Harbour authorities and marine survey teams need to map the seabed and inspect wrecks from a small boat without a winch. They need a torpedo-shaped autonomous underwater vehicle that two people can lift. It follows a programmed route, records side-scan sonar, video and water data, and surfaces to report.

It works in salt water and sometimes in fresh. It must float by itself, and must come up after a leak or loss of power. The crew must be able to make the propeller and steering safe from outside, at a glance. A worn steering seal must be replaceable without taking the hull apart. Charging is from a 48 V shore charger with the hull closed.

The sonar arrays are the buyer's: one each side, 450 × 52 × 22 mm, aimed 40° below level.

| Target | Value |
|---|---|
| Yearly volume | 12 |
| Working depth; proof pressure | 200 m, IP68; 25 bar |
| Survey speed; top speed | 3 knots; 5 knots |
| Endurance at survey speed | 10 h |
| Power at survey speed | 150 W |
| Mass in air | 70 kg |
| Length | about 2 m |
| Width, control surfaces in any position | at most 400 mm |
| Lift by hand | 400 N at each end |
| Buoyancy in sea water | light, by at most 2 kg |
| Cost of made parts, with tooling share | at most €25,000 a vehicle |

## Design

**What the depth and the crew ask**

Proof pressure is 2.5 MPa. On a 217 mm seal diameter it pushes each hull end with 2.5 × π/4 × 217² = 92 kN. Ten hours at 150 W needs 1,500 Wh. I take four 500 Wh packs, which give 2,000 / 150 = 13 h.

The vehicle must weigh almost what it displaces, so volume sets mass. Instruments, packs and drives fill a 230 mm hull 2,016 mm long over the propeller nut. It displaces about 75 litres. At 1 kg light it weighs 75 × 1.025 − 1 = 76 kg. Reaching 70 kg would take about 140 mm out of the hull, and the racks need that length. A 200 mm hull of equal volume would be about 2.6 m long, far over the target.

**A wall set by buckling**

The hull is 6061-T6 aluminium. A 3 mm wall would carry only 97 MPa, but over the 445 mm battery tube it would buckle near 19 bar. At 6.5 mm the same short-cylinder formula gives about 137 bar. Stainless steel of equal buckling pressure would weigh nearly twice as much, and titanium would not suit the cost aim. The highest plain hoop stress is about 73 MPa, under a seal groove of the joint rings, where 3.7 mm remains, against a yield of about 240 MPa.

The payload tube is 11 mm thick, and the control tube 13 mm under the sail's fixings. Handles, windows, sonar and fairings then screw into blind threads, and no fixing screw enters the dry space.

**Sections that seal and connect in one push**

One long tube would have to be drawn about 1.6 m over a wired rack. I split the hull into payload, battery, control and fin sections, joined by three rings. Each spigot has two 3.55 mm O-rings, squeezed about 20%. Eight radial M5 screws sit outboard of them, in a band 3 mm larger in diameter, so the seals pass the screw holes untouched. The end load goes through the shoulders at about 35 MPa, not through the screws.

A tapered pin clocks each section 21 mm from home. The seals grip at 15 mm and a floating connector meets at 5.5 mm. Power, CAN and the leak line cross there, with Ethernet at the two forward joints. No harness crosses a moving joint. Leads from outside units go straight through their own sealed ports.

**Four fins in an X**

An upright cross with the same 210 mm reach would be 420 mm wide. The X measures about 305 mm, and 353 mm with the fins hard over. All four fins also act in both pitch and yaw: 4 × cos 45° = 2.8 fin forces, against two in a cross. The price is that the lower fins reach below the keel, so the vehicle needs a cradle.

Hard over at 5 knots a fin takes 40 N. If the force moves back to half chord, it acts 27.5 mm behind the stock: 40 × 0.0275 = 1.1 N·m. The servo gives 2 N·m, 5 at peak, which leaves 0.9 N·m for seal friction, yet to be measured at 25 bar. The 12 mm stock sees about 15 MPa in bending at its outer bearing. The sea pushes it inward with 283 N, which a ball bearing and circlip take.

Each stock, with bearings and seals, sits in a cartridge that enters a 32 mm port from outside. An Oldham coupling parts as the cartridge is drawn, so a seal is changed with the hull assembled. Wide coupling slots accept every bought hub, but leave 0.8° of fin play each way.

**Direct drive for the propeller**

A gearbox would allow a smaller motor, but adds wear and noise. A 76 mm frameless motor gives 2.2 N·m directly. At 1,180 rpm that is 272 W, within its 350 W. I estimate 71 N of thrust at 5 knots against 60 to 75 N of drag, still to be tested. Held still, the propeller gives 120 N.

Thrust and sea pressure together push the shaft forward with 120 + 283 = 403 N. Two angular-contact bearings pass this through a sleeve to the tail bulkhead. Two lip seals with oil between them run on a hard-chromed track. A cross pin drives the sintered nylon propeller, whose blades are meant to break before the shaft does.

**Coming up, and staying safe on deck**

A permanent magnet holds a 0.93 kg steel weight under the hull. In water that is 8 N on an 80 N magnet. A coil pulse releases it on a leak or loss of main power, fed if need be by a separate battery. The vehicle is then 1.8 kg light. With all power gone this magnet holds on, and only the 1 kg of buoyancy remains. An electromagnet would let go, but would draw power for the whole mission.

A magnetic key in the crown enables all five drives. With it out, propeller and fins have no power. A lost key therefore also ends a mission, and the weight drops.

Below 2 m the control node cuts the radio set, and the strobe with it. Its switches close when they are not driven, so a dead node cannot keep a surfaced vehicle silent. They must also close when the depth reading fails, which isn't in the model yet.

Steel plates in the nose and keel trim the vehicle. For fresh water the keel plates and nose shims come out.

**Lifting**

A handle stands at each end. With 400 N at mid-span, the 16 × 2 mm stainless tube carries 400 × 145 / 4 = 14.5 N·m, or 53 MPa. The centre of gravity lies nearer the aft handle, which takes 745 × 707 / 1,325 = 398 N in a quiet lift, so nothing is left for a jerk. I therefore reckon with double, 800 N. The tube then sees 106 MPa, about half its yield. Each foot takes 400 N and at most 800 × 0.145 / 8 = 14.5 N·m, which is 57 MPa in a weld as thick as the tube wall. Tipping over its 12 mm half-length, the foot pulls each of its two screws with (14.5 / 0.012 + 400) / 2 = 804 N. That bends its flange to 75 MPa and shears the 6 mm of aluminium thread at about 17 MPa. Each handle must still be pulled at 800 N before release.

**Processes for twelve a year**

The cost aim rules out moulds and casting tools:

- Hull parts are turned from tube or bar, then milled.
- Fins, propeller, sail, keel fairing and servo core are sintered in PA12, which allows curved skins and ducts without tooling.
- Decks, frames and trim plates are laser-cut; rack rails are sawn bar.
- The nose is turned acetal.

Nylon creeps, and a screw that clamps it bare would loosen. The screws of sail, keel fairing, weight seat, servo core and fins therefore stand on turned stainless sleeves, 3 to 5 mm long, which carry the clamp load to the metal behind.

Motor parts, servos, packs, bearings, seals, connectors, sonar and navigation units are bought.

**Assembly and service**

Each rack is wired on the bench, then its tube slides over. A laser-cut deck edge would chafe the leads that round it, so the edges are deburred and those leads wear braided polyester sleeve there. Final assembly starts from the tail; control, battery and payload sections push on in turn. Keel fairing, drop weight, trim, nose and propeller follow, and the key goes in last. Pry slots in the tube ends help draw the joints apart. The charge socket faces a 70 mm hole in the nose, so only its blanking cap comes off for charging.

**Check against the brief**

- Volume, 12 a year: met by processes without dedicated tooling.
- 200 m, IP68, 25 bar: met by calculation for the plain shells; the flat front cap with its holes must still be calculated, ports and seals to be tested.
- 3 and 5 knots: to be tested; the drag estimate straddles the thrust at 5 knots. If towing shows over 71 N, the propeller needs a new pitch.
- 10 h: 13 h at 150 W; to be tested.
- 150 W: missed on paper, to be tested. Instruments take about 78 W and propulsion an estimated 60 W; servos and converter losses could take more than the 12 W left. The servos' rated 4 × 0.4 × 12 = 19 W alone does. So the control node cuts radio set and strobe under water, and the payload node lights the lamp only for video: without video that frees 14 W and leaves 7 W for losses; with video it frees only 6 W, and the target stays missed. Before release the converter losses must be worked out and the buyer asked whether video runs may exceed 150 W.
- 70 kg: missed, at about 76 kg. There is no cheap cure, so I ask the buyer before release: will 76 kg do, or must the racks be repacked 140 mm shorter and about 3 kg lighter? The tube cut out weighs only about 3 of the 6 kg. The model still has the full-length racks.
- Length: met, 2,016 mm.
- Width: met, 353 mm with fins hard over.
- 400 N at each end: tube, feet, welds and threads met by calculation, also at 800 N; the pull at 800 N is still to be tested. The 398 N aft rests on an estimated mass; if weighing shows over 400 N, the forward handle must move aft.
- Buoyancy: about 1 kg light in sea water, but under 0.2 kg in fresh; to be trimmed in a tank.
- Sonar arrays: met, at 40° below level on the payload tube.
- Salt water: hull painted except for the joint rings and tail collar, and a zinc anode at each end; anode life isn't worked out yet.
- Drives made safe, steering seal changed from outside, charging closed: met by key, cartridge and nose socket.
- Surfacing after a fault: to be tested. Without its weight the vehicle floats with at most 1.8 kg of water inside, about 1 kg in fresh; whether a leak stays below that until it surfaces must be worked out.
- Cost: not costed; the made parts must be priced against €25,000 before release. Aluminium, sintering and laser cutting serve it.

Weak spots remain. Converter cooling in the closed hull is still to be calculated and tested. The tapping screws of servos and disc keepers bite straight into nylon and may loosen as it creeps; they need threaded inserts, which the model lacks.

design.py (build123d, millimetres) builds the pieces and their assembly, and ends with product, the parts list, where each made piece names the folder of its shop programs. Its other words: bodies: what moves as one, the first standing still; joins: how the copies of a body hold; joints: a tree, each at 0 in the pose drawn; order: each copy with the way it comes from, and how far; show: about six seconds of the product at work; yearly: how many are made in a year; spec: the ratings, loads, sizes and flows of such a product; drives: what moves each axis; balances: it walks, flies, swims or balances; harnesses: wires and cables with their ends, holds and runs, cut to length. Part 1 of 4:

FILE: design.py
"""Portable seabed-survey AUV: four dry hull sections, flooded nose, four fins in an X, one open propeller.

It works to 200 m and is proved at 25 bar. Out of the water it lies in a cradle, since the fins reach below the keel.
x is starboard, y forward, z up. A station is a distance aft of the nose tip, a height is taken from the hull axis,
and an angle round the hull runs from starboard over the top. Round pieces are built about their own z, which points aft.
"""
from collections import namedtuple
from functools import cache
from math import cos, pi, radians, sin, sqrt, tan

from build123d import *


# ---- Hull lines
HULL_R = 115
AXIS_Z = 152.5
TOP, KEEL = 90, 270
TAPER_AT, TAPER_BLEND_R, TAPER_ANGLE = 1680, 300, 21
BLEND_END = TAPER_AT + TAPER_BLEND_R * sin(radians(TAPER_ANGLE))
NOSE_END, NOSE_WALL = 145, 6  # the rim of the front cap, from here to the payload tube, carries the sea's whole push on the cap
PAYLOAD_AT = 150
RING_AT = (670, 1125, 1480)
RING_RIM = 10
BATTERY_AT, CONTROL_AT, FIN_SECTION_AT = (s + RING_RIM / 2 for s in RING_AT)
PAYLOAD_END, BATTERY_END, CONTROL_END = (s - RING_RIM / 2 for s in RING_AT)
CONE_AT, COLLAR_AT, COLLAR_END = 1740, 1905, 1952
TUBE_BORE, PAYLOAD_BORE, CONTROL_BORE, BELT_BORE = 216, 208, 204, 194  # the thick walls take blind threads, so no screw enters the dry hull
CONTROL_BELT_AT = 1230  # the control tube is thick from here aft
BATTERY_BELT_BORE, BATTERY_BELT, BELT_RAMP = 210, (823, 990), 10  # stiffens the battery tube and takes key and drop weight; each side of it the seal land's bore runs on
BELT_AT = 1634  # thick belt that carries the fin ports
Recess = namedtuple("Recess", "d bore z0 z1")  # turned out of a bore, to leave weight for ballast
FIN_RECESS = Recess(218, PAYLOAD_BORE, 1555 - FIN_SECTION_AT, BELT_AT - 2 - FIN_SECTION_AT)
BLANKS_AT, CONE_BLANK_PLACES, BLANK_THREAD = 1643, [(45, 1879), (225, 1879), (40, 1896)], 11.5  # spare fixing points of the tail, closed by screws
SAIL_BLANK_PLACES, SAIL_BLANK_THREAD = [(TOP + side * 26, 1316) for side in (-1, 1)], 9.6  # the same beside the sail

# ---- Threads, fits and seals
PITCH = {3: 0.5, 4: 0.7, 5: 0.8, 6: 1, 8: 1.25, 10: 1, 12: 1, 15: 1, 16: 1.5, 17: 1}
CLEAR = {3: 3.4, 4: 4.5, 5: 5.5, 8: 9, 16: 16.5}
SINK = {4: 9, 5: 11.2}  # heads of ISO 10642
M4_WELL = 7.6  # takes the head of ISO 4762
SLEEVE_STEP = 1  # wall, rim and rim thickness of the sleeves that keep screws from squeezing nylon
DRILL_POINT = 118
EDGE_BREAK = 0.3  # on the seam between fin section and cone, which a hand meets
RELIEF_AT, RELIEF_L, RELIEF_DEPTH = 2, 2.5, 1.1  # thread relief, beyond the land for an O-ring
PRESS, SLIP, BEARING_FIT, PRINT_PLAY = 0.01, 0.04, 0.006, 0.3  # on diameter; bearing seats are ground to k5
Gland = namedtuple("Gland", "cord depth width")
GLAND_HULL, GLAND_3, GLAND_2, GLAND_15 = Gland(3.55, 2.8, 4.8), Gland(3, 2.4, 4), Gland(2, 1.5, 2.6), Gland(1.5, 1.15, 2)

# ---- Section joint: two piston seals on a land of 217 H8/f7, radial screws in a larger band outboard of them
SPIGOT_D, CONE_SPIGOT_D, SPIGOT_L, SPIGOT_PLAY = 217, 197, 40, 0.08
BAND_STEP, BAND_L, BAND_RAMP, BAND_PLAY = 1.5, 14, 5.5, 0.2  # the O-rings pass 0.7 clear of the screw holes and are squeezed on a 15 degree ramp behind them
BAND_R, CONE_BAND_R = SPIGOT_D / 2 + BAND_STEP, CONE_SPIGOT_D / 2 + BAND_STEP
SEAT_L = SPIGOT_L + 2
LEAD_L, LEAD_R = 3, 0.8  # 15 degree lead-in
GROOVES_AT = (24, 32)
PRY_W, PRY_DEPTH, PRY_CORNER, PRY_ANGLES = 26, 5, 3, (0, 180)  # a flat bar 20 x 4, turned in each slot, draws the tube off its seals
JOINT_SCREW_AT, JOINT_THREAD, HEAD_SUNK, CONE_HEAD_SUNK = 10, 8.5, 0.3, 1.2
JOINT_ANGLES = [22.5 + 45 * k for k in range(8)]
RING_BORE, RING_SEAT, RING_WAIST, RING_LAND, RING_MOUTH, RIB_BORE, RIB_T = 190, 9, 193, 18, 204, 162, 8
RING_HALF = RING_RIM / 2 + SPIGOT_L
INDEX_D, INDEX_L, INDEX_TAPER, INDEX_TIP = 10, 40, 18, 2  # the pin has clocked a section 21 from home; the seals grip at 15, the connector meets at 5.5
INDEX_SHANK, INDEX_TAIL_D, INDEX_TAIL_L, INDEX_R, INDEX_ANGLE, INDEX_PLAY = 6, 5.8, 24, 86.5, 60, 0.6

# ---- Ports through the hull: a spot face, an O-ring recess and a hole
PORT_SEAT_R, PORT_SPOT, PORT_LEAD = 114, 27, 0.8

# ---- Nose and front cap
CAP_AT, CAP_FACE, CAP_END = 130, 171, PAYLOAD_AT + SPIGOT_L
NOSE_PLAY, NOSE_FLAT_R = 0.3, 20  # the flat inside the tip
NOSE_FLAT_AT = HULL_R - sqrt((HULL_R - NOSE_WALL) ** 2 - NOSE_FLAT_R ** 2)
NOSE_SCREW_AT, NOSE_ANGLES = 136, range(0, 360, 60)
HAND_HOLE_D, HAND_HOLE_AT = 70, 92  # in the starboard flank, in line with the charge socket, whose plug goes straight in from outside
DRAIN_D, DRAIN_AT = 20, 117  # floods and drains the nose
PROBE_AT, PROBE_D, PROBE_TOP, PROBE_FOOT, PROBE_STEM = 112, 32, 166, 75, 15
PROBE_SLOT = PROBE_D + 2
SHELF_W, SHELF_T, SHELF_DROP, SHELF_L = 40, 5, 42, CAP_FACE - PROBE_AT + 20
SHELF_SCREWS = [(-10, 46), (10, 46)]
DEPTH_PORT, PROBE_PORT, CHARGE_PORT = (0, -68), (-45, 32), (50, 37)  # x and height
CAP_STEM, PROBE_CABLE, DEPTH_SLOT = 22, 4.5, 32
CHARGE_D, CHARGE_STEM, CHARGE_MOUTH, CHARGE_CAP = 22, 30, 22, 46  # mouth and end of its blanking cap, from the stem
TRIM_R, TRIM_TOP, TRIM_T, TRIM_COUNT, SHIM_T, SHIM_COUNT = 92, -14, 5, 1, 1, 6  # with the keel weights: level and 1 kg light in sea water
TRIM_BOLTS, TRIM_THREAD, TRIM_WASHER_T = [(-35, -52), (35, -52)], 10.5, 1.6
STUD_L, STUD_IN = 60, 8.5  # the nuts clamp any stack up to 40
PINGER_PLACE, PINGER_D, PINGER_L, PINGER_STEM = (-72, 4), 16, 90, 8
ANODE_PLACE, ANODE_D, ANODE_T, ANODE_THREAD = (0, 10), 26, 9, 9

# ---- Handles
HANDLE_D, HANDLE_WALL, HANDLE_SPAN, HANDLE_BEND, HANDLE_LEG = 16, 2, 145, 24, 24
HANDLE_AT = (215, 1540)
FOOT_D, FOOT_H, FOOT_PIN = 22, 21, 10
FOOT_FLANGE, FOOT_L, FOOT_T, FOOT_SCREWS = 48, 24, 4, [(0, -17), (0, 17)]
FOOT_SEAT_R, FOOT_SEAT_L, FOOT_THREAD = 113, FOOT_L + 0.5, 7.2

# ---- Side-scan sonar
SONAR_ANGLES, SONAR_AT = (220, 320), 375
SONAR_L, SONAR_W, SONAR_T, SONAR_LIFT = 450, 52, 22, 3
SONAR_PADS, SONAR_PAD_L, SONAR_SCREW_Y, SONAR_SCREW_SEAT, SONAR_THREAD = (-165, 10, 190), 22, 18, 13, 7.7
SONAR_SCREWS = [(x, side * SONAR_SCREW_Y) for x in SONAR_PADS for side in (-1, 1)]
SONAR_CABLE, SONAR_STEM, SONAR_STEM_L, SONAR_SEALS = SONAR_PADS[-1], 14, 10, (2.5, 6.5)  # two piston seals
SADDLE_NOSE, SADDLE_L, SADDLE_RIM = 25, 20, 2

# ---- Camera and lamp windows
CAMERA_AT, LAMP_AT, LAMP_SETBACK = 242, 578, 4
WINDOW_AT = (CAMERA_AT, LAMP_AT - LAMP_SETBACK)
WINDOW_SEAT_R, WINDOW_FLANGE, WINDOW_FLANGE_H, WINDOW_D, WINDOW_STEM, WINDOW_BORE, WINDOW_FLARE = 111, 82, 4, 60, 20, 44, 3
WINDOW_SPOT, WINDOW_SEAL_AT, WINDOW_THREAD = WINDOW_FLANGE + 0.5, 3.5, 7.2
WINDOW_SCREWS = [(x, y) for x in (-21, 21) for y in (-28, 28)]
GLASS_D, GLASS_T, GLASS_LEDGE = 50, 12, 2.5 - WINDOW_STEM

# ---- Magnetic key
KEY_AT, KEY_D, KEY_HEAD, KEY_STEM = 962, 24, 3, 7.5
KEY_SLOT_W, KEY_SLOT_DEPTH = 3, 2  # for a coin or a flat blade
KEY_SEAT_D, KEY_SEAT_H, KEY_SEAT_R, KEY_WELL = 40, 8, 109, KEY_D + 0.4
KEY_RECESS = KEY_SEAT_D + 0.2
MAGNET_D, MAGNET_T, MAGNET_POCKET = 10, 5, 5.5

# ---- Drop weight: 80 ahead of the centre of buoyancy, so that without it the vehicle rises 6 degrees bow up
WEIGHT_AT, WEIGHT_L, WEIGHT_W, WEIGHT_T, WEIGHT_CORNER = 915, 116, 52, 20, 10
RELEASE_D, RELEASE_STEM, RELEASE_FACE = 26, 16, 120
WEIGHT_SUNK, WEIGHT_PLAY, WEIGHT_DRAFT, WEIGHT_PAD_L, WEIGHT_PAD_H = 2, 1, 5, 8, 2
WEIGHT_SEAT_RIM, WEIGHT_SEAT_FOOT, WEIGHT_SEAT_H, WEIGHT_SEAT_EDGE = (160, 64), (220, 70), 34, 1.5
WEIGHT_SEAT_SCREWS, WEIGHT_SEAT_FLOOR, WEIGHT_SEAT_THREAD = [(-69, 0), (69, 0)], 4, 7.2

# ---- Sail
SAIL_AT, SAIL_END, SAIL_NOSE_R, SAIL_TAIL_R, SAIL_WAIST = 1245, 1522, 43, 9, (1385, 34)
SAIL_TOP, SAIL_FLAT_END, SAIL_TAIL_TOP, SAIL_EDGE_R, SAIL_WALL = 208, 1425, 176, 6, 3
SAIL_SCREWS_AT, FAIRING_THREAD = (1268, 1300, 1340, 1394), 8
FLANK_SCREWS, FLANK_RECESS_D, FLANK_SUNK = [(1320, 194), (1320, 141), (1406, 141)], 8.6, 3.2  # station and height
FLANK_BOSS_D, FLANK_BOSS_L, FLANK_PILOT = 12, 9, 3.4
WELL_D, WELL_FLOOR, DUCT_D, DUCT_BORE = 15, 5, 28, 25
RISERS_AT = (SAIL_AT, 1368, 1420)
RISER_D, RISER_H, RISER_STEM, RISER_BORE, RISER_AF, RISER_FLAT, RISER_THREAD = 24, 95, 12, 11, 22, 10, 13
AERIAL_STEM = 10
DRUM_FOOT_D, DRUM_D, DRUM_H = 78, 92, 40
STROBE_D, STROBE_H = 17, 60
MAST_D, MAST_H = 15, 110

# ---- Keel blister
KEEL_AT, KEEL_END, KEEL_W, KEEL_DEPTH, KEEL_CORNER, KEEL_EDGE, KEEL_WALL = 1240, 1530, 140, 140, 45, 12, 3
KEEL_SCREWS = [(KEEL + side * 27, s) for side in (-1, 1) for s in (1264, 1350, 1412)]
KEEL_VENT_D, KEEL_VENT_DEPTH, KEEL_VENTS_AT = 4, 98, (1340, 1470)
LOG_AT, LOG_D, LOG_SEAT_R, LOG_NECK, LOG_NECK_L, LOG_FLANGE, LOG_THREAD = 1310, 114, 113, 32, 18, 6.5, 7
LOG_FLAT_L = LOG_D + 4
LOG_SCREWS = [(x, y) for x in (-48, 48) for y in (-12, 12)]
LOG_SEALS = (3.2, 7.4)
BALLAST_AT, BALLAST_T, BALLAST_COUNT = 1446, 3, 4  # room for seven; four balance the six shims in the nose, and for fresh water both come out
BALLAST_SCREWS = [(1475 - LOG_AT, side * 48) for side in (-1, 1)]

# ---- Fins; the numbers of the drive are distances from the hull axis
FIN_ANGLES, FIN_AT = (45, 135, 225, 315), 1662
FIN_CHORD, FIN_LEAD, FIN_THICK, FIN_EDGE, FIN_ROOT, FIN_TIP, FIN_TIP_ROUND = 135, 40, 17, 1.2, 117, 210, 4
FIN_RANGE = 25
STOCK_D, STOCK_IN, STOCK_OUT, STOCK_FLAT, STOCK_COLLAR, STOCK_END_D = 12, 74, 160, 3, 14, 8
STOCK_TIP_D, STOCK_RAMP, FIN_FLAT = 10.5, (131, 134), 2.5  # the seals pass clear of the flat and the cross hole, and are spread by a 15 degree ramp
STOCK_FLAT_FROM, STOCK_SCREW_AT, FIN_SCREW_SEAT = 136, 148, 5.5
FIN_PORT_D, FIN_SEAT_R, FIN_PORT_PCD, FIN_PORT_THREAD = 32, 108, 43, 7.5
CARTRIDGE_IN, CARTRIDGE_OUT, CARTRIDGE_FLANGE, CARTRIDGE_FLANGE_T, CARTRIDGE_BOSS = 80, 116, 55, 4, 28
FIN_SPOT = CARTRIDGE_FLANGE + 0.5
CARTRIDGE_SEALS, BACKUP_SEAL_AT, FIN_SEAL_AT, FIN_BEARINGS_AT = (100, 104.5), 105.2, 108, (83, 96)
Bearing = namedtuple("Bearing", "bore d width race")
B6901, B6001, B7202 = Bearing(12, 24, 6, 15.8), Bearing(12, 28, 8, 17.1), Bearing(15, 35, 11, 21.4)
Seal = namedtuple("Seal", "bore d width")
FIN_SEAL, INNER_SEAL, SHAFT_SEAL = Seal(12, 22, 5), Seal(12, 20, 5), Seal(12, 24, 7)
Clip = namedtuple("Clip", "groove width t back lug")  # DIN 472
CLIP_22, CLIP_24 = Clip(23, 1.1, 1, 2.5, 4.2), Clip(25.2, 1.3, 1.2, 2.6, 4.4)
CLIP_50 = Clip(51.6, 1.1, 0.8, 3, 0)  # a light ring of flat wire, with no lugs in the light; it holds the glass against the 0.3 bar of the relief valve
COUPLING_D, COUPLING_IN, COUPLING_OUT, COUPLING_HUB = 20, 57, 81, 7  # Oldham coupling
LAND_PLAY, RING_RELIEF = 0.2, 0.6
TONGUE_W, TONGUE_H, TONGUE_LEAD, COUPLING_FLAT = 5, 5, 1.2, 6
TONGUE_PLAY = 0.12  # tongue and slot scatter by 0.09 at worst; the two slots leave a fin 0.8 degrees each way
COUPLING_OFFSET, COUPLING_FLOAT = 1.5, 1.2
DISC_D, DISC_SLOT, DISC_IN, DISC_OUT = 26, TONGUE_W + TONGUE_PLAY, COUPLING_IN + COUPLING_HUB + 0.1, COUPLING_OUT - COUPLING_HUB - COUPLING_FLOAT
KEEPER_WALL, KEEPER_GAP, KEEPER_EAR, KEEPER_SCREWS = 2, 0.4, 10, [(0, -21), (0, 21)]
SERVO_L, SERVO_W, SERVO_IN, SERVO_OUT, SERVO_OFFSET, SERVO_TAB, SERVO_TAB_T = 40, 20, 18, 56, 10, 54, 2.5  # standard servo case
SERVO_SCREWS = [(x - SERVO_OFFSET, y) for x in (-24, 24) for y in (-5, 5)]
SERVO_SHAFT, SERVO_FLAT = 6, 2.5
CORE_BAR, CORE_BAR_L, CORE_BAR_H, CORE_SLOTS = 3, 10, -15, (-8, 0, 8)  # the motor leads are tied to it
CORE_R, CORE_WALL, CORE_AT, CORE_END, CORE_LUG_T, CORE_SEAT, CORE_SCREWS_AT = 46, 7, 1618, 1686, 8, 4, (1630, 1674)

# ---- Thruster
BULKHEAD_AT, BULKHEAD_END, BULKHEAD_BORE = 1848, 1858, 30
CONE_MOUTH, CONE_KNEE, CONE_THROAT, CONE_THROAT_AT = 168, 1785, 136, 1836
CONE_RECESSES = [Recess(184, CONE_MOUTH, -28, -15), Recess(184, CONE_MOUTH, -5, 37), Recess(194, 184, 4, 22)]
COLLAR_SPIGOT, COLLAR_SEALS, COLLAR_PCD, COLLAR_THREAD, COLLAR_GAP = 76, (1884, 1894), 56, 12, 0.2
CAN_AT, CAN_D, CAN_FLOOR, CAN_FLANGE, CAN_FLANGE_T, CAN_PCD = 1773, 84, 1786, 112, 4, 98
CAN_HOLE, CAN_FLOAT, CAN_PLAY = 22, 1, 0.12
STATOR_D, STATOR_BORE, STACK_AT, STACK_END, WINDING_D, WINDING_L = 76, 42, 1798, 1834, 71, 7
MOTOR_LEADS, MOTOR_LEAD_HOLE = [(-8, -27), (8, -27)], 13
ROTOR_D, ROTOR_BORE, ROTOR_COLLAR = 41, 20, 24
ROTOR_THREAD, ROTOR_THREAD_AT, ROTOR_SEAT_AT, ROTOR_NECK = 17, 1790, 1801, 15.6
DRIVE_KEY_W, DRIVE_KEY_L, DRIVE_KEY_DEPTH = 6, 25, 3.5  # DIN 6885 A
SHAFT_AT, SHAFT_D, SHAFT_END, PROP_BORE = CAN_FLOOR - B6001.width, 12, 2012, 11  # new lips pass clear of the pin hole in the smaller seat
CHROME, CHROME_STOCK = 0.05, 0.02  # hard chrome on the track of the seals, and what is plated over size and polished off, to Ra 0.2 without lead
TRACK_D = SHAFT_D - 2 * CHROME
THRUST_AT = 1892
THRUST_END = THRUST_AT + 2 * B7202.width
LOCK_THREAD_END, NUT_ROOM_D, NUT_ROOM_END = 1923, 29, 1924
SHAFT_SEALS_AT, SEAL_SPACER_T = (1928, 1941), 2
OIL_AT, OIL_END, OIL_D = SHAFT_SEALS_AT[0] + INNER_SEAL.width, SHAFT_SEALS_AT[1] - SEAL_SPACER_T, 21.4
OIL_PORT_AT, OIL_SEAT_R, OIL_SPOT, OIL_THREAD, OIL_ANGLES = 1936.5, 32, 11, 8, (0, 180)  # fill and bleed
DRIVE_PIN_AT, DRIVE_PIN_D, DRIVE_PIN_L = 1959, 4, 24

# ---- Vent port and propeller
VENT_AT, VENT_RECESS, VENT_DEPTH = 1795, 22, 4
HUB_AT, HUB_END, HUB_D, HUB_END_D = 1954, 1996, 58, 28
PROP_WASHER_D, PROP_WASHER_T = 21, 4  # DIN 7349
PROP_R, PROP_ANGLE, BLADE_AT, BLADE_RAKE, BLADES = 115, 35, 1972, 8, 3
PROP_PITCH = 120  # takes the motor's 2.2 N m at 1180 rpm and 5 knots, for 71 N; held still it gives 120 N at that torque and takes 4.6 N m at 1200 rpm
BLADE_ROWS = [(12, 25, 8), (32, 29, 7), (52, 37, 5.6), (72, 45, 4.6), (90, 48, 3.6), (102, 43, 2.8), (111, 29, 2), (PROP_R, 12, 1.4)]  # radius, chord, thickness
BLADE_CAMBER, BLADE_EDGE = 0.03, 0.8

# ---- Racks
FRAME_D, FRAME_T, FRAME_WINDOW, FRAME_FLOAT = RING_BORE - 0.6, 4, 156, 0.5
FRAME_PCD, FRAME_ANGLES, FRAME_THREAD = 176, (25, 155, 205, 335), 8
FRAME_FLAT, FRAME_BAR = 90, 21
LINK_H, LINK_SCREWS, LINK_REAR, LINK_BACK, LINK_SLANT = 10, 63.5, (57.7, 10.7, 3), 8, 10  # D-sub shell C, with the largest rear shell of MIL-DTL-24308 size 4
LINK_FLOAT, EYELET_D, EYELET_H = 0.8, 3.6, 1.6  # the plug floats further than its frame can stray, so the shells carry no rack
LINK_ROOM = LINK_FLOAT + 0.1  # all round the rear shell: a cut-out of 59.5 x 12.5
LINK_WASHER_D, LINK_WASHER_T = 6, 0.5  # ISO 7092, under the tail's socket, where both racks stand off the rib: mated flanges of shell size 4 are 6.12 to 6.88 apart
RAIL, MID_RAIL, LOW_RAIL, RAIL_THREAD = 12, (84, -6), (50, -70), 10
DECK_T, DECK_CORNER, GROMMET_HOLE, SOCKET_WINDOW = 4, 5, 20, (16, 22)
BOARD_T, BOARD_LIFT, BOARD_INSET, BOARD_CORNER, BOARD_HOLE = 1.6, 6, 5, 3, 3.2
NODE_BOARD, TAIL_BOARD, POWER_BOARD = (64, 100), (80, 100), (90, 190)
POWER_POSTS = -22  # a third pair of posts, between the plugs of the packs
RIB_FACE = RIB_T / 2
Rack = namedtuple("Rack", "front aft rail deck_w deck_front deck_aft screws")
PAYLOAD_RACK = Rack(CAP_END, RING_AT[0] - RIB_FACE - FRAME_FLOAT, MID_RAIL, 182, 195, 640, (220, 425, 630))
BATTERY_RACK = Rack(RING_AT[0] + RIB_FACE, RING_AT[1] - RIB_FACE - FRAME_FLOAT, LOW_RAIL, 142, 702, 1092, (709, 897, 1085))
CONTROL_RACK = Rack(RING_AT[1] + RIB_FACE, RING_AT[2] - RIB_FACE - FRAME_FLOAT, MID_RAIL, 182, 1144, 1458, (1155, 1300, 1445))
TAIL_RACK = Rack(RING_AT[2] + RIB_FACE + FRAME_FLOAT, CONE_AT - SPIGOT_L, MID_RAIL, 182, 1498, 1598, (1508, 1588))
DECK_H = MID_RAIL[1] + RAIL / 2 + DECK_T
LOW_DECK_H = LOW_RAIL[1] + RAIL / 2 + DECK_T

# ---- Batteries
PACK_W, PACK_L, PACK_H, PACK_X, PACKS_AT, PACK_LEAD_X = 80, 165, 88, 41, (800, 994), 29
PACK_FEET, PACK_LID = [(x, y) for x in (-8, 23) for y in (-65, 65)], [(13, -25), (13, 25)]
PACK_DATA_Y = 16
SKIDS_AT, SKID_L, SKID_W, SKID_PLAY, SKID_LEAD, SKID_SEAT, SKID_SCREWS = (740, 1057), 40, 14, 0.3, 3, 8, (-10, 10)
UPPER_DECK_W, UPPER_DECK_FRONT, UPPER_DECK_AFT = 122, 728, 1066
UPPER_DECK_H = LOW_DECK_H + PACK_H + DECK_T
POWER_BOARD_AT, PACK_GAP_AT = 862, sum(PACKS_AT) / 2
REED_H, REED_SIZE, REED_SCREWS = 90, (23, 14, 6), 14
REED_X = 8  # off the axis of the magnet, where its field runs along the reed
POST_W, POST_T, POST_FOOT, POST_SCREWS = 24, 3, 31, (15, 25)
POST_AT = KEY_AT + REED_SIZE[2] / 2
POST_H = REED_H + 7 - UPPER_DECK_H

# ---- Units on the decks: width, length, height; then x and station of each
Unit = namedtuple("Unit", "w l h")
EAR, EAR_T = 9, 2.5  # each unit is a plain case on four M3 screws
UNITS = {"Sonar processor": Unit(100, 120, 55), "Camera": Unit(56, 36, 89), "Lamp": Unit(56, 36, 89),
         "Ethernet switch": Unit(50, 50, 14), "Inertial unit": Unit(96, 100, 74), "Computer": Unit(96, 100, 48),
         "Modem board": Unit(56, 76, 18), "Radio set": Unit(54, 72, 20), "Motor controller": Unit(60, 54, 22),
         "Emergency battery": Unit(36, 70, 38)}
Deck = namedtuple("Deck", "above below node windows grommets probe ties board", defaults=[("Node board", NODE_BOARD)])
PAYLOAD_DECK = Deck({"Ethernet switch": (-48, 500)}, {"Camera": (0, CAMERA_AT), "Sonar processor": (0, 415), "Lamp": (0, LAMP_AT)},
                    (-47, 335, 0), {"Camera": (19, CAMERA_AT), "Sonar processor": (34, 425), "Lamp": (19, LAMP_AT)}, [(48, 220)], (-14, 202),
                    [(-14, 246), (0, 278), (0, 380), (0, 465), (0, 548), (0, 618), (48, 246)])
CONTROL_DECK = Deck({"Modem board": (-46, 1200), "Ethernet switch": (48, 1240), "Radio set": (46, 1409)},
                    {"Inertial unit": (0, 1206), "Computer": (0, 1392)},
                    (-47, 1400, 0), {"Inertial unit": (36, 1178), "Computer": (34, 1352)}, [], (-16, 1274),
                    [(0, 1180), (0, 1225), (0, 1290), (0, 1370), (0, 1428)])
TAIL_DECK = Deck({}, {"Motor controller": (0, 1552)}, (0, 1556, -90), {}, [(-65, 1548), (65, 1548)], (16, 1507), [(-65, 1522), (65, 1576)], ("Tail board", TAIL_BOARD))
EMERGENCY_PLACE = (-31, 1012)
UPPER_TIES = [(0, 738), (28, 985), (20, 1056), (53, 752), (53, 897), (53, 1042)]
BILGE_TIES, SONAR_TIES = [(-60, 1430)], [(-45, 555), (45, 555)]  # under the control deck and the payload deck
SONAR_PAIR_AT, RELEASE_PAIR_AT = 622, 1085
RELEASE_TIE = (0, RELEASE_PAIR_AT)  # the release magnet's plug pair is tied down behind the packs
INERTIAL_PINS, INERTIAL_PIN_D, INERTIAL_PIN_L = (-54.5, 54.5), 3, 8
INERTIAL_SLOT = 4  # the unit is placed by one pin in a round hole, and headed by the other in a slot that points at the first
FAN_W, FAN_T, FAN_SCREWS = 40, 10, 32
LEAK_LONG, LEAK_TAIL, LEAK_SHORT, LEAK_STEM = 99, 93, 39, 8
TIE_MOUNT_W, TIE_MOUNT_H = 12, 4


# ================================================================ Shared features

def hull_radius(s):
    """Radius of the hull at a station on the tail taper."""
    if s <= BLEND_END:
        return HULL_R - TAPER_BLEND_R + sqrt(TAPER_BLEND_R ** 2 - (s - TAPER_AT) ** 2)
    return hull_radius(BLEND_END) - (s - BLEND_END) * tan(radians(TAPER_ANGLE))


def polar(r, angle):
    return r * cos(radians(angle)), r * sin(radians(angle))


def bolt_circle(pcd, count, start=0):
    return [polar(pcd / 2, start + 360 * k / count) for k in range(count)]


def radial(angle, z, r):
    """A place on a round piece: its z points out from the axis, its x aft."""
    return Plane((*polar(r, angle), z), x_dir=(0, 0, 1), z_dir=(*polar(1, angle), 0)).location


def on_taper(angle, s):
    """A place on the tail cone, square to its skin."""
    return radial(angle, s - CONE_AT, hull_radius(s)) * Rot(0, TAPER_ANGLE, 0)


FLIP = Rot(0, 180, 0)
FRAME_SCREWS = [polar(FRAME_PCD / 2, a) for a in FRAME_ANGLES]
INDEX_PLACE = polar(INDEX_R, INDEX_ANGLE)
FIN_PORT_SCREWS, COLLAR_SCREWS, CAN_SCREWS = bolt_circle(FIN_PORT_PCD, 4, 45), bolt_circle(COLLAR_PCD, 6), bolt_circle(CAN_PCD, 4, 45)
CONE_SCREW_R = hull_radius(CONE_AT - JOINT_SCREW_AT)
VENT_SEAT = on_taper(TOP, VENT_AT) * Pos(0, 0, -VENT_DEPTH)
CONE_BLANKS = [on_taper(a, s) for a, s in CONE_BLANK_PLACES]
SAIL_BLANKS = [radial(a, s - CONTROL_AT, HULL_R) for a, s in SAIL_BLANK_PLACES]
WINDOW_SEATS = [radial(KEEL, s - PAYLOAD_AT, WINDOW_SEAT_R) for s in WINDOW_AT]
WEIGHT_SEAT_THREADS = [radial(KEEL, WEIGHT_AT + x - BATTERY_AT, HULL_R) for x, _ in WEIGHT_SEAT_SCREWS]
HAND_HOLE = Pos(0, CHARGE_PORT[1]) * radial(0, HAND_HOLE_AT, HULL_R)
OIL_PORTS = [radial(a, OIL_PORT_AT - COLLAR_AT, OIL_SEAT_R) for a in OIL_ANGLES]


def joint_places(z, r):
    return [radial(a, z, r) for a in JOINT_ANGLES]


def facing(points, z, way=1):
    """Places on an end face that looks toward +z (way 1) or -z."""
    return [Pos(x, y, z) * (Rot() if way > 0 else FLIP) for x, y in points]


def half_section(*corners, arcs=None):
    """Half the section of a turned piece. A corner is (r, z) or (r, z, chamfer); arcs gives the radius from a corner to the next."""
    with BuildSketch(Plane.XZ) as section:
        with BuildLine():
            for k, (a, b) in enumerate(zip(corners, corners[1:] + corners[:1])):
                if arcs and k in arcs:
                    RadiusArc(a[:2], b[:2], arcs[k])
                else:
                    Line(a[:2], b[:2])
        make_face()
        for r, z, size in (c for c in corners if len(c) == 3):
            chamfer(section.vertices().sort_by_distance((r, z, 0))[0], size)
    return section.sketch


def turned(*corners, arcs=None):
    with BuildPart() as solid:
        revolve(half_section(*corners, arcs=arcs), Axis.Z)
    return solid.part


def sleeve(d, bore, z0, z1, edge=0):
    """A plain ring, with its edges broken if edge is given."""
    return turned(*[(r, z, edge) if edge and r else (r, z) for r, z in ((bore / 2, z0), (d / 2, z0), (d / 2, z1), (bore / 2, z1))])


def piston_groove(d, z, gland):
    return sleeve(d + 2, d - 2 * gland.depth, z - gland.width / 2, z + gland.width / 2)


def rod_groove(d, z, gland):
    return sleeve(d + 2 * gland.depth, 0, z - gland.width / 2, z + gland.width / 2)


def thread_relief(m, z):
    return sleeve(m + 1, m - 2 * RELIEF_DEPTH, z - RELIEF_L, z)


def tap_drill(m):
    return round(m - PITCH[m] + 0.01, 1)


def drill_depth(m, depth, flat=False):
    return depth + (1.6 if flat else 2) * PITCH[m]


@cache
def blind_thread(m, depth, flat=False):
    """A tapped blind hole below z = 0; in a thin wall it is drilled flat."""
    r, deep = tap_drill(m) / 2, drill_depth(m, depth, flat)
    return turned((0, 1), (m / 2, 1), (m / 2, -depth), (r, -depth), (r, -deep), (0, -deep - (not flat) * r / tan(radians(DRILL_POINT / 2))))


@cache
def plain_hole(d, depth):
    return sleeve(d, 0, -depth, 1)


@cache
def sunk_hole(m, depth):
    """Clearance for a countersunk screw whose head ends at z = 0."""
    r, rim = CLEAR[m] / 2, SINK[m] / 2
    return turned((0, 3), (rim + 3, 3), (r, r - rim), (r, -depth), (0, -depth))


@cache
def counterbore(d, m, depth):
    """Clearance for a cap screw whose head bears at z = 0."""
    return turned((0, 30), (d / 2, 30), (d / 2, 0), (CLEAR[m] / 2, 0), (CLEAR[m] / 2, -depth), (0, -depth))


@cache
def sleeve_well(m, floor=0):
    """Room in nylon for a cap screw and its sleeve; the head bears at z = floor."""
    barrel, rim = (CLEAR[m] / 2 + k * (SLEEVE_STEP + PRINT_PLAY / 2) for k in (1, 2))
    return turned((0, 120), (rim, 120), (rim, floor - SLEEVE_STEP), (barrel, floor - SLEEVE_STEP), (barrel, floor - m - 1), (0, floor - m - 1))


@cache
def blanked_thread(depth=BLANK_THREAD, flat=False):
    return blind_thread(5, depth, flat) + turned((0, 1), (SINK[5] / 2 + HEAD_SUNK + 1, 1), (0, -SINK[5] / 2 - HEAD_SUNK))


@cache
def pry_slot():
    """A notch in the lip of a tube: x = 0 is the end face, z = 0 the inside of the lip."""
    with BuildPart() as slot:
        with BuildSketch(Plane.XY.offset(-2)):
            RectangleRounded(2 * PRY_DEPTH, PRY_W, PRY_CORNER)
        extrude(amount=15)
    return slot.part


def seal_recess(stem):
    return stem + 2 * GLAND_2.width


@cache
def sealed_port(hole, stem, spot=PORT_SPOT, depth=24):
    """A spot face at z = 0, the recess of a face O-ring round the stem, and the hole."""
    r = seal_recess(stem) / 2
    return turned((0, 8), (spot / 2, 8), (spot / 2, 0), (r, 0), (r, -GLAND_2.depth), (hole / 2, -GLAND_2.depth), (hole / 2, -depth), (0, -depth))


@cache
def piston_port(d):
    """A bore with a lead-in, for a neck that carries its own O-rings."""
    return turned((0, 1), (d / 2 + PORT_LEAD + 1, 1), (d / 2, -PORT_LEAD), (d / 2, -20), (0, -20))


RISER_PORT = (16, 16)


def cut(tool, *places):
    """Takes a hole or groove out of the piece that is being built, at each place."""
    with Locations(*(places or [Pos()])):
        add(tool, mode=Mode.SUBTRACT)


def seat_corners(d, z, way):
    """The bore that takes a spigot, from the mouth at z inward."""
    band, ramp = d / 2 + BAND_STEP, BAND_L + 1
    return [(band, z, 0.5), (band, z + way * ramp), (d / 2, z + way * (ramp + BAND_RAMP)), (d / 2, z + way * SEAT_L)]


def spigot_corners(d, z, way):
    """A spigot, from its shoulder at z to its tip."""
    band, r = (d - BAND_PLAY) / 2 + BAND_STEP, (d - SPIGOT_PLAY) / 2
    return [(band, z), (band, z + way * BAND_L), (r, z + way * (BAND_L + BAND_RAMP)), (r, z + way * (SPIGOT_L - LEAD_L)), (r - LEAD_R, z + way * SPIGOT_L)]


def hull_room():
    """The hull as a cylinder along x, for what is shaped to lie on it."""
    with BuildPart() as room:
        Cylinder(HULL_R, 700, rotation=(0, 90, 0))
    return room.part.rotate(Axis.X, 90)


# ================================================================ Pressure hull

def plain_tube(length, bore):
    with BuildPart() as tube:
        revolve(half_section((HULL_R, 0, 0.5), (HULL_R, length, 0.5), *seat_corners(SPIGOT_D, length, -1),
                             (bore / 2, length - SEAT_L), (bore / 2, SEAT_L), *seat_corners(SPIGOT_D, 0, 1)[::-1]), Axis.Z)
        for z in (JOINT_SCREW_AT, length - JOINT_SCREW_AT):
            cut(sunk_hole(5, 8), *joint_places(z, HULL_R - HEAD_SUNK))
        cut(pry_slot(), *[radial(a, z, BAND_R) for a in PRY_ANGLES for z in (0, length)])
    return tube.part


def handle_feet(k):
    return HANDLE_AT[k], HANDLE_AT[k] + HANDLE_SPAN


@cache
def foot_seat():
    """A flat across the crown of the hull, whose ends locate the foot of a handle, and its two blind threads."""
    with BuildPart() as seat:
        Box(FOOT_SEAT_L, FOOT_FLANGE, 5, align=(Align.CENTER, Align.CENTER, Align.MIN))
        with Locations(*FOOT_SCREWS):
            add(blind_thread(5, FOOT_THREAD, True))
    return seat.part


def sonar_threads(angle):
    return [radial(angle, SONAR_AT - PAYLOAD_AT, sqrt(HULL_R ** 2 - y ** 2)) * Pos(x, y) for x, y in SONAR_SCREWS]


def make_payload_tube():
    with BuildPart() as tube:
        add(plain_tube(PAYLOAD_END - PAYLOAD_AT, PAYLOAD_BORE))
        cut(foot_seat(), *[radial(TOP, s - PAYLOAD_AT, FOOT_SEAT_R) for s in handle_feet(0)])
        for angle in SONAR_ANGLES:
            cut(blind_thread(4, SONAR_THREAD, True), *sonar_threads(angle))
            cut(piston_port(SONAR_STEM), radial(angle, SONAR_AT + SONAR_CABLE - PAYLOAD_AT, HULL_R))
        cut(sleeve(WINDOW_SPOT, 0, 0, HULL_R - WINDOW_SEAT_R + 1), *WINDOW_SEATS)
        cut(piston_port(WINDOW_D), *WINDOW_SEATS)
        cut(blind_thread(4, WINDOW_THREAD, True), *[seat * Pos(x, y) for seat in WINDOW_SEATS for x, y in WINDOW_SCREWS])
    return tube.part


def make_battery_tube():
    length, (front, aft) = BATTERY_END - BATTERY_AT, (s - BATTERY_AT for s in BATTERY_BELT)
    with BuildPart() as tube:
        add(plain_tube(length, BATTERY_BELT_BORE))
        for mouth, foot, belt in ((0, front - BELT_RAMP, front), (length, aft + BELT_RAMP, aft)):
            cut(turned((0, mouth), (SPIGOT_D / 2, mouth), (SPIGOT_D / 2, foot), (BATTERY_BELT_BORE / 2, belt), (0, belt)))
        cut(sleeve(KEY_RECESS, 0, 0, HULL_R - KEY_SEAT_R + 1), radial(TOP, KEY_AT - BATTERY_AT, KEY_SEAT_R))
        cut(sealed_port(*RISER_PORT), radial(KEEL, WEIGHT_AT - BATTERY_AT, PORT_SEAT_R))
        cut(blind_thread(4, WEIGHT_SEAT_THREAD, True), *WEIGHT_SEAT_THREADS)
    return tube.part


def make_control_tube():
    log_seat = radial(KEEL, LOG_AT - CONTROL_AT, LOG_SEAT_R)
    with BuildPart() as tube:
        add(plain_tube(CONTROL_END - CONTROL_AT, CONTROL_BORE))
        cut(sleeve(TUBE_BORE, 0, 0, CONTROL_BELT_AT - CONTROL_AT))
        cut(sealed_port(*RISER_PORT), *[radial(TOP, s - CONTROL_AT, PORT_SEAT_R) for s in RISERS_AT])
        cut(blanked_thread(SAIL_BLANK_THREAD, True), *SAIL_BLANKS)
        cut(blind_thread(5, FAIRING_THREAD), *[radial(a, s - CONTROL_AT, HULL_R) for a, s in KEEL_SCREWS + [(TOP, s) for s in SAIL_SCREWS_AT]])
        with BuildSketch(Plane(log_seat)):
            Rectangle(LOG_FLAT_L, LOG_D)
        extrude(amount=5, mode=Mode.SUBTRACT)
        cut(piston_port(LOG_NECK), log_seat)
        cut(blind_thread(4, LOG_THREAD), *[log_seat * Pos(x, y) for x, y in LOG_SCREWS])
    return tube.part


def make_fin_section():
    length, belt = CONE_AT - FIN_SECTION_AT, BELT_AT - FIN_SECTION_AT
    port = turned((0, 10), (FIN_SPOT / 2, 10), (FIN_SPOT / 2, 0), (FIN_PORT_D / 2, 0, PORT_LEAD), (FIN_PORT_D / 2, -20), (0, -20))
    with BuildPart() as section:
        revolve(half_section((HULL_R, 0, 0.5), (HULL_R, TAPER_AT - FIN_SECTION_AT), (hull_radius(CONE_AT), length, EDGE_BREAK),
                             *seat_corners(CONE_SPIGOT_D, length, -1), (BELT_BORE / 2, length - SEAT_L, 1), (BELT_BORE / 2, belt),
                             (PAYLOAD_BORE / 2, belt), (PAYLOAD_BORE / 2, SEAT_L), *seat_corners(SPIGOT_D, 0, 1)[::-1],
                             arcs={1: -TAPER_BLEND_R}), Axis.Z)
        cut(sunk_hole(5, 8), *joint_places(JOINT_SCREW_AT, HULL_R - HEAD_SUNK))
        cut(sunk_hole(5, 12), *joint_places(length - JOINT_SCREW_AT, CONE_SCREW_R - CONE_HEAD_SUNK))
        cut(sleeve(FIN_RECESS.d, 0, FIN_RECESS.z0, FIN_RECESS.z1))
        cut(pry_slot(), *[radial(a, z, r) for a in PRY_ANGLES for z, r in ((0, BAND_R), (length, CONE_BAND_R))])
        cut(foot_seat(), *[radial(TOP, s - FIN_SECTION_AT, FOOT_SEAT_R) for s in handle_feet(1)])
        cut(blanked_thread(), *joint_places(BLANKS_AT - FIN_SECTION_AT, HULL_R))
        for angle in FIN_ANGLES:
            seat = radial(angle, FIN_AT - FIN_SECTION_AT, FIN_SEAT_R)
            cut(port, seat)
            cut(blind_thread(4, FIN_PORT_THREAD), *[seat * Pos(x, y) for x, y in FIN_PORT_SCREWS])
        anode_seat = radial(KEEL, FIN_AT - FIN_SECTION_AT, PORT_SEAT_R)
        cut(sleeve(PORT_SPOT, 0, 0, 5), anode_seat)
        cut(blind_thread(5, ANODE_THREAD), anode_seat)
    return section.part


def make_joint_ring():
    rim, slope = RING_RIM / 2, (RING_MOUTH - RING_WAIST) / 2
    half = [(HULL_R, rim, 0.5), *spigot_corners(SPIGOT_D, rim, 1), (RING_MOUTH / 2, RING_HALF, 0.5), (RING_MOUTH / 2, RING_LAND + slope),
            (RING_WAIST / 2, RING_LAND), (RING_WAIST / 2, RING_SEAT + 3), (RING_BORE / 2, RING_SEAT), (RING_BORE / 2, RIB_FACE), (RIB_BORE / 2, RIB_FACE, 0.5)]
    with BuildPart() as ring:
        revolve(half_section(*half, *[(r, -z, *edge) for r, z, *edge in half[::-1]]), Axis.Z)
        for way in (-1, 1):
            for z in GROOVES_AT:
                cut(piston_groove(SPIGOT_D, way * (rim + z), GLAND_HULL))
            cut(blind_thread(5, JOINT_THREAD), *joint_places(way * (rim + JOINT_SCREW_AT), BAND_R))
        cut(plain_hole(4, RIB_T + 1), *facing(FRAME_SCREWS, RIB_FACE))
        cut(plain_hole(INDEX_SHANK - 3 * PRESS, RIB_T + 1), *facing([INDEX_PLACE], RIB_FACE))
    return ring.part


def make_index_pin():
    """Pressed into the rib of a ring, up to z = 0. Its head leads the section ahead; its tail is the dowel of the rack behind."""
    tail = RIB_T + INDEX_TAIL_L
    return turned((0, -INDEX_L), (INDEX_TIP / 2, -INDEX_L), (INDEX_D / 2, INDEX_TAPER - INDEX_L), (INDEX_D / 2, 0), (INDEX_SHANK / 2, 0), (INDEX_SHANK / 2, RIB_T - 1),
                  (INDEX_TAIL_D / 2, RIB_T), (INDEX_TAIL_D / 2, tail - 6), (INDEX_TIP / 2, tail), (0, tail))


def make_front_cap():
    """Its origin is on the shoulder of the sealed spigot."""
    front, face, rim, nose_r = CAP_AT - PAYLOAD_AT, CAP_FACE - PAYLOAD_AT, NOSE_END - PAYLOAD_AT, HULL_R - NOSE_WALL - NOSE_PLAY / 2
    with BuildPart() as cap:
        revolve(half_section((0, face), (RING_BORE / 2, face), (RING_BORE / 2, front, 1), (nose_r, front, 1), (nose_r, rim), (HULL_R, rim), (HULL_R, 0),
                             *spigot_corners(SPIGOT_D, 0, 1), (0, SPIGOT_L)), Axis.Z)
        for z in GROOVES_AT:
            cut(piston_groove(SPIGOT_D, z, GLAND_HULL))
        cut(blind_thread(5, JOINT_THREAD), *joint_places(JOINT_SCREW_AT, BAND_R))
        cut(plain_hole(4, 16), *[radial(a, NOSE_SCREW_AT - PAYLOAD_AT, nose_r) for a in NOSE_ANGLES])
        cut(blind_thread(4, FRAME_THREAD), *facing(FRAME_SCREWS, SPIGOT_L))
        cut(sealed_port(10, 10), *facing([DEPTH_PORT, PROBE_PORT], face, -1))
        cut(sealed_port(CLEAR[16], 16), *facing([CHARGE_PORT], face, -1))
        cut(blind_thread(5, TRIM_THREAD), *facing([*SHELF_SCREWS, ANODE_PLACE], face, -1))
        cut(blind_thread(8, TRIM_THREAD), *facing([*TRIM_BOLTS, PINGER_PLACE], face, -1))
    return cap.part


def make_nose():
    inside = HULL_R - NOSE_WALL
    with BuildPart() as nose:
        revolve(half_section((0, 0), (HULL_R, HULL_R), (HULL_R, NOSE_END, 0.5), (inside, NOSE_END, 1), (inside, HULL_R),
                             (NOSE_FLAT_R, NOSE_FLAT_AT), (0, NOSE_FLAT_AT), arcs={0: -HULL_R, 4: inside}), Axis.Z)
        with BuildSketch(Plane(radial(TOP, PROBE_AT, HULL_R))):
            SlotCenterPoint((NOSE_END - PROBE_AT, 0), (0, 0), PROBE_SLOT)
        extrude(amount=15, both=True, mode=Mode.SUBTRACT)
        cut(plain_hole(HAND_HOLE_D, HULL_R / 2), HAND_HOLE)
        cut(plain_hole(DRAIN_D, 2 * NOSE_WALL), radial(KEEL, DRAIN_AT, HULL_R))
        cut(sunk_hole(4, 8), *[radial(a, NOSE_SCREW_AT, HULL_R - HEAD_SUNK) for a in NOSE_ANGLES])
    return nose.part

def make_tail_cone():
    z = lambda s: s - CONE_AT
    pilot = z(BULKHEAD_AT - CAN_FLANGE_T)
    with BuildPart() as cone:
        revolve(half_section((hull_radius(CONE_AT), 0, EDGE_BREAK), (hull_radius(BLEND_END), z(BLEND_END)), (hull_radius(COLLAR_AT), z(COLLAR_AT)),
                             (COLLAR_SPIGOT / 2 + LEAD_R, z(COLLAR_AT)), (COLLAR_SPIGOT / 2, z(COLLAR_AT) - LEAD_L), (COLLAR_SPIGOT / 2, z(BULKHEAD_END)),
                             (BULKHEAD_BORE / 2, z(BULKHEAD_END)), (BULKHEAD_BORE / 2, z(BULKHEAD_AT)), (CAN_FLANGE / 2, z(BULKHEAD_AT)),
                             (CAN_FLANGE / 2, pilot, 0.8), (CONE_THROAT / 2, pilot), (CONE_THROAT / 2, z(CONE_THROAT_AT)), (CONE_MOUTH / 2, z(CONE_KNEE)),
                             (CONE_MOUTH / 2, -SPIGOT_L, 0.5), *spigot_corners(CONE_SPIGOT_D, 0, -1)[::-1], arcs={0: -TAPER_BLEND_R}), Axis.Z)
        for groove in GROOVES_AT:
            cut(piston_groove(CONE_SPIGOT_D, -groove, GLAND_HULL))
        for recess in CONE_RECESSES:
            cut(sleeve(recess.d, 0, recess.z0, recess.z1))
        cut(blind_thread(5, JOINT_THREAD), *joint_places(-JOINT_SCREW_AT, CONE_BAND_R))
        cut(blanked_thread(), *CONE_BLANKS)
        cut(blind_thread(4, FRAME_THREAD), *facing(FRAME_SCREWS, -SPIGOT_L, -1), *facing(CAN_SCREWS, z(BULKHEAD_AT), -1))
        cut(plain_hole(CLEAR[4], BULKHEAD_END - BULKHEAD_AT + 1), *facing(COLLAR_SCREWS, z(BULKHEAD_END)))
        cut(sealed_port(10, 10, VENT_RECESS, 12), VENT_SEAT)
    return cone.part


# ================================================================ Thruster

def make_tail_collar():
    """Carries the thrust bearings and the two lip seals, each on a shoulder of its own, with an oil room between them."""
    z = lambda s: s - COLLAR_AT
    r = (COLLAR_SPIGOT - SPIGOT_PLAY) / 2
    clip = z(SHAFT_SEALS_AT[1] + SHAFT_SEAL.width)
    with BuildPart() as collar:
        revolve(half_section((r - LEAD_R, z(BULKHEAD_END)), (r, z(BULKHEAD_END) + LEAD_L), (r, COLLAR_GAP), (hull_radius(COLLAR_AT + COLLAR_GAP), COLLAR_GAP),
                             (hull_radius(COLLAR_END), z(COLLAR_END)), (SHAFT_SEAL.d / 2, z(COLLAR_END), 0.8), (SHAFT_SEAL.d / 2, z(OIL_END)),
                             (OIL_D / 2, z(OIL_END)), (OIL_D / 2, z(OIL_AT) + 1.2), (INNER_SEAL.d / 2, z(OIL_AT)), (INNER_SEAL.d / 2, z(SHAFT_SEALS_AT[0])),
                             (SHAFT_D / 2 + 1, z(SHAFT_SEALS_AT[0])), (SHAFT_D / 2 + 1, z(NUT_ROOM_END)), (NUT_ROOM_D / 2, z(NUT_ROOM_END)),
                             (NUT_ROOM_D / 2, z(THRUST_END)), (B7202.d / 2, z(THRUST_END)), (B7202.d / 2, z(BULKHEAD_END), 0.8)), Axis.Z)
        for s in COLLAR_SEALS:
            cut(piston_groove(COLLAR_SPIGOT, z(s), GLAND_3))
        cut(sleeve(CLIP_24.groove, 0, clip, clip + CLIP_24.width))
        cut(blind_thread(4, COLLAR_THREAD), *facing(COLLAR_SCREWS, z(BULKHEAD_END), -1))
        cut(sleeve(OIL_SPOT, 0, 0, 12), *OIL_PORTS)
        cut(plain_hole(5, OIL_THREAD), *OIL_PORTS)
        cut(plain_hole(tap_drill(5), OIL_SEAT_R - SHAFT_D / 2), *OIL_PORTS)
    return collar.part


def make_motor_can():
    z = lambda s: s - CAN_AT
    flange_r, seat = (CAN_FLANGE - CAN_PLAY) / 2, z(SHAFT_AT) - CAN_FLOAT  # the front bearing floats
    with BuildPart() as can:
        revolve(half_section((CAN_D / 2, 0, 2), (CAN_D / 2, z(BULKHEAD_AT) - CAN_FLANGE_T), (flange_r, z(BULKHEAD_AT) - CAN_FLANGE_T), (flange_r, z(BULKHEAD_AT), 0.6),
                             (STATOR_D / 2 + SLIP, z(BULKHEAD_AT), 1), (STATOR_D / 2 + SLIP, z(STACK_AT)), (WINDING_D / 2 + 1, z(STACK_AT)),
                             (WINDING_D / 2 + 1, z(CAN_FLOOR)), (B6001.d / 2, z(CAN_FLOOR), 0.5), (B6001.d / 2, seat), (CAN_HOLE / 2, seat), (CAN_HOLE / 2, 0)), Axis.Z)
        cut(plain_hole(CLEAR[4], CAN_FLANGE_T + 1), *facing(CAN_SCREWS, z(BULKHEAD_AT)))
        cut(plain_hole(MOTOR_LEAD_HOLE, z(CAN_FLOOR) + 1), *facing(MOTOR_LEADS, 0, -1))
    return can.part


DRIVE_KEY_SEAT = radial(TOP, (STACK_AT + STACK_END) / 2 - SHAFT_AT, ROTOR_BORE / 2 - DRIVE_KEY_DEPTH)


def make_propeller_shaft():
    z = lambda s: s - SHAFT_AT
    front, thrust, rotor, seat = (B6001.bore + BEARING_FIT) / 2, (B7202.bore + BEARING_FIT) / 2, (ROTOR_BORE - SLIP) / 2, (PROP_BORE - SLIP) / 2
    with BuildPart() as shaft:
        revolve(half_section((0, 0), (front, 0, 0.8), (front, z(CAN_FLOOR)), (ROTOR_NECK / 2, z(CAN_FLOOR)), (ROTOR_NECK / 2, z(ROTOR_THREAD_AT)),
                             (ROTOR_THREAD / 2, z(ROTOR_THREAD_AT) + 0.7), (ROTOR_THREAD / 2, z(ROTOR_SEAT_AT)), (rotor, z(ROTOR_SEAT_AT), 0.8),
                             (rotor, z(STACK_END)), (ROTOR_COLLAR / 2, z(STACK_END)), (ROTOR_COLLAR / 2, z(THRUST_AT) - 6), (10, z(THRUST_AT) - 4), (10, z(THRUST_AT)),
                             (thrust, z(THRUST_AT)), (thrust, z(THRUST_END) - 1), (B7202.bore / 2, z(THRUST_END)), (B7202.bore / 2, z(LOCK_THREAD_END), 0.7),
                             (TRACK_D / 2, z(LOCK_THREAD_END)), (TRACK_D / 2, z(COLLAR_END)), (seat, z(HUB_AT)), (seat, z(HUB_END), 0.3),
                             (4, z(HUB_END)), (4, z(SHAFT_END), 0.8), (0, z(SHAFT_END))), Axis.Z)  # the nut draws its washer onto this step, not onto the hub
        with BuildSketch(Plane(DRIVE_KEY_SEAT)):
            SlotOverall(DRIVE_KEY_L, DRIVE_KEY_W)
        extrude(amount=5, mode=Mode.SUBTRACT)
        cut(plain_hole(DRIVE_PIN_D + SLIP / 2, SHAFT_D), radial(TOP, z(DRIVE_PIN_AT), seat))
    return shaft.part


def make_bearing_sleeve():
    """Carries the thrust from the outer rings of the bearing pair to the bulkhead."""
    return sleeve(B7202.d - 0.1, BULKHEAD_BORE - 1, 0, THRUST_AT - BULKHEAD_END, 0.3)


def make_seal_spacer():
    """Backs the outer seal up to its lip, and takes the sea's push on it to a shoulder of the collar."""
    return sleeve(SHAFT_SEAL.d - 0.2, SHAFT_D + 0.8, 0, SEAL_SPACER_T)


PROP_BED, SAIL_BED = Rot(45, 0, 0), Rot(0, 0, 24)  # these two lie across the corners of the powder bed


def in_bed(part, turn):
    with BuildPart() as askew:
        with Locations(turn):
            add(part)
    return askew.part


FOIL_POINTS = (0, 0.0125, 0.05, 0.15, 0.3, 0.5, 0.75, 1)


def naca(u, thickness, edge):
    """Half the thickness of a NACA four-digit section with a blunt trailing edge, at the fraction u of its chord."""
    return 5 * thickness * (0.2969 * sqrt(u) - 0.126 * u - 0.3516 * u ** 2 + 0.2843 * u ** 3 - 0.1036 * u ** 4) + u * edge / 2


def blade_section(r, chord, thickness):
    """A cambered foil at the pitch angle of radius r, with its back toward the bow."""
    plane = Plane((r, 0, BLADE_AT - HUB_AT + r * tan(radians(BLADE_RAKE))), x_dir=(0, 2 * pi * r, PROP_PITCH), z_dir=(1, 0, 0))
    back, face = ([((u - 0.5) * chord, side * naca(u, thickness, BLADE_EDGE) - 4 * BLADE_CAMBER * chord * u * (1 - u)) for u in FOIL_POINTS] for side in (-1, 1))
    with BuildSketch(plane) as section:
        with BuildLine():
            skin = Spline(*back[:0:-1], *face)
            Line(skin @ 1, skin @ 0)
        make_face()
    return section.sketch


def make_propeller():
    """Right-handed and driven by a loose cross pin that its slot shuts in; in a knock the blades give before the shaft does."""
    length, bore = HUB_END - HUB_AT, PROP_BORE / 2
    with BuildPart() as blade:
        loft([blade_section(*row) for row in BLADE_ROWS])
    with BuildPart() as propeller:
        revolve(half_section((0, 0), (HUB_D / 2, 0), (HUB_END_D / 2, length), (0, length), arcs={1: -70}), Axis.Z)
        with PolarLocations(0, BLADES, PROP_ANGLE):
            add(blade.part)
        cut(turned((0, 0), (bore + 0.8, 0), (bore, 0.8), (bore, length), (0, length)))
        with BuildSketch():
            Rectangle(DRIVE_PIN_D + 0.2, DRIVE_PIN_L + 1)
        extrude(amount=DRIVE_PIN_AT + DRIVE_PIN_D / 2 - HUB_AT, mode=Mode.SUBTRACT)
    return in_bed(propeller.part, PROP_BED)


# ================================================================ Fin drive

def foil(z, thickness, inset=0):
    """The symmetric section of a fin; the stock is at the origin."""
    chord = FIN_CHORD - 2 * inset
    side = [(inset - FIN_LEAD + u * chord, naca(u, thickness, FIN_EDGE)) for u in FOIL_POINTS]
    with BuildSketch(Plane.XY.offset(z)) as section:
        with BuildLine():
            skin = Spline(*side[:0:-1], *[(x, -y) for x, y in side])
            Line(skin @ 1, skin @ 0)
        make_face()
    return section.sketch


FIN_SCREW_PLACE = Pos(0, FIN_SCREW_SEAT, STOCK_SCREW_AT - FIN_ROOT) * Rot(-90, 0, 0)


def make_fin():
    span = FIN_TIP - FIN_ROOT
    knee, end = TAPER_AT - FIN_AT, FIN_CHORD - FIN_LEAD + 5
    with BuildPart() as fin:
        loft([foil(-15, FIN_THICK), foil(span - FIN_TIP_ROUND, FIN_THICK), foil(span - 1.2, 0.8 * FIN_THICK, 0.5), foil(span, 0.45 * FIN_THICK, 2)], ruled=True)
        with BuildSketch(Plane.XZ):  # the root follows the taper of the hull
            with BuildLine():
                root = TangentArc((knee, 0), (end, hull_radius(FIN_AT + end) - HULL_R), tangent=(1, 0))
                Polyline(root @ 1, (end, -20), (-FIN_LEAD - 5, -20), (-FIN_LEAD - 5, 0), root @ 0)
            make_face()
        extrude(amount=FIN_THICK, both=True, mode=Mode.SUBTRACT)
        with BuildSketch():
            Circle((STOCK_D + PRINT_PLAY) / 2)
        extrude(amount=STOCK_FLAT_FROM - FIN_ROOT, mode=Mode.SUBTRACT)
        with BuildSketch():
            Circle((STOCK_TIP_D + PRINT_PLAY) / 2)
            with Locations((0, FIN_FLAT + 2)):
                Rectangle(STOCK_D, 4, mode=Mode.SUBTRACT)
        extrude(amount=STOCK_OUT + 1 - FIN_ROOT, mode=Mode.SUBTRACT)
        cut(sleeve_well(3), FIN_SCREW_PLACE)
        cut(plain_hole(CLEAR[3], FIN_THICK), FIN_SCREW_PLACE)
    return fin.part


def make_fin_stock():
    z = lambda r: r - STOCK_IN
    run, seat, end = (STOCK_D - SLIP / 2) / 2, (STOCK_D + BEARING_FIT) / 2, (STOCK_END_D - SLIP) / 2
    inner, outer = (z(r) for r in FIN_BEARINGS_AT)
    with BuildPart() as stock:
        revolve(half_section((0, 0), (end, 0, 0.5), (end, z(COUPLING_OUT)), (run, z(COUPLING_OUT), 0.6),
                             (run, inner - 1), (seat, inner), (seat, inner + B6901.width), (STOCK_COLLAR / 2, inner + B6901.width),
                             (STOCK_COLLAR / 2, outer), (seat, outer), (seat, outer + B6901.width), (run, outer + B6901.width + 1),
                             (run, z(STOCK_RAMP[0])), (STOCK_TIP_D / 2, z(STOCK_RAMP[1])), (STOCK_TIP_D / 2, z(STOCK_OUT), 0.8), (0, z(STOCK_OUT))), Axis.Z)
        with Locations((0, FIN_FLAT, z(STOCK_FLAT_FROM))):
            Box(STOCK_D, STOCK_D / 2, STOCK_OUT - STOCK_FLAT_FROM, align=(Align.CENTER, Align.MIN, Align.MIN), mode=Mode.SUBTRACT)
        with Locations((-STOCK_FLAT, 0, 0)):
            Box(2, STOCK_D, COUPLING_FLAT, align=(Align.MAX, Align.CENTER, Align.MIN), mode=Mode.SUBTRACT)
        cut(plain_hole(3, STOCK_D), radial(TOP, z(STOCK_SCREW_AT), FIN_FLAT))
    return stock.part
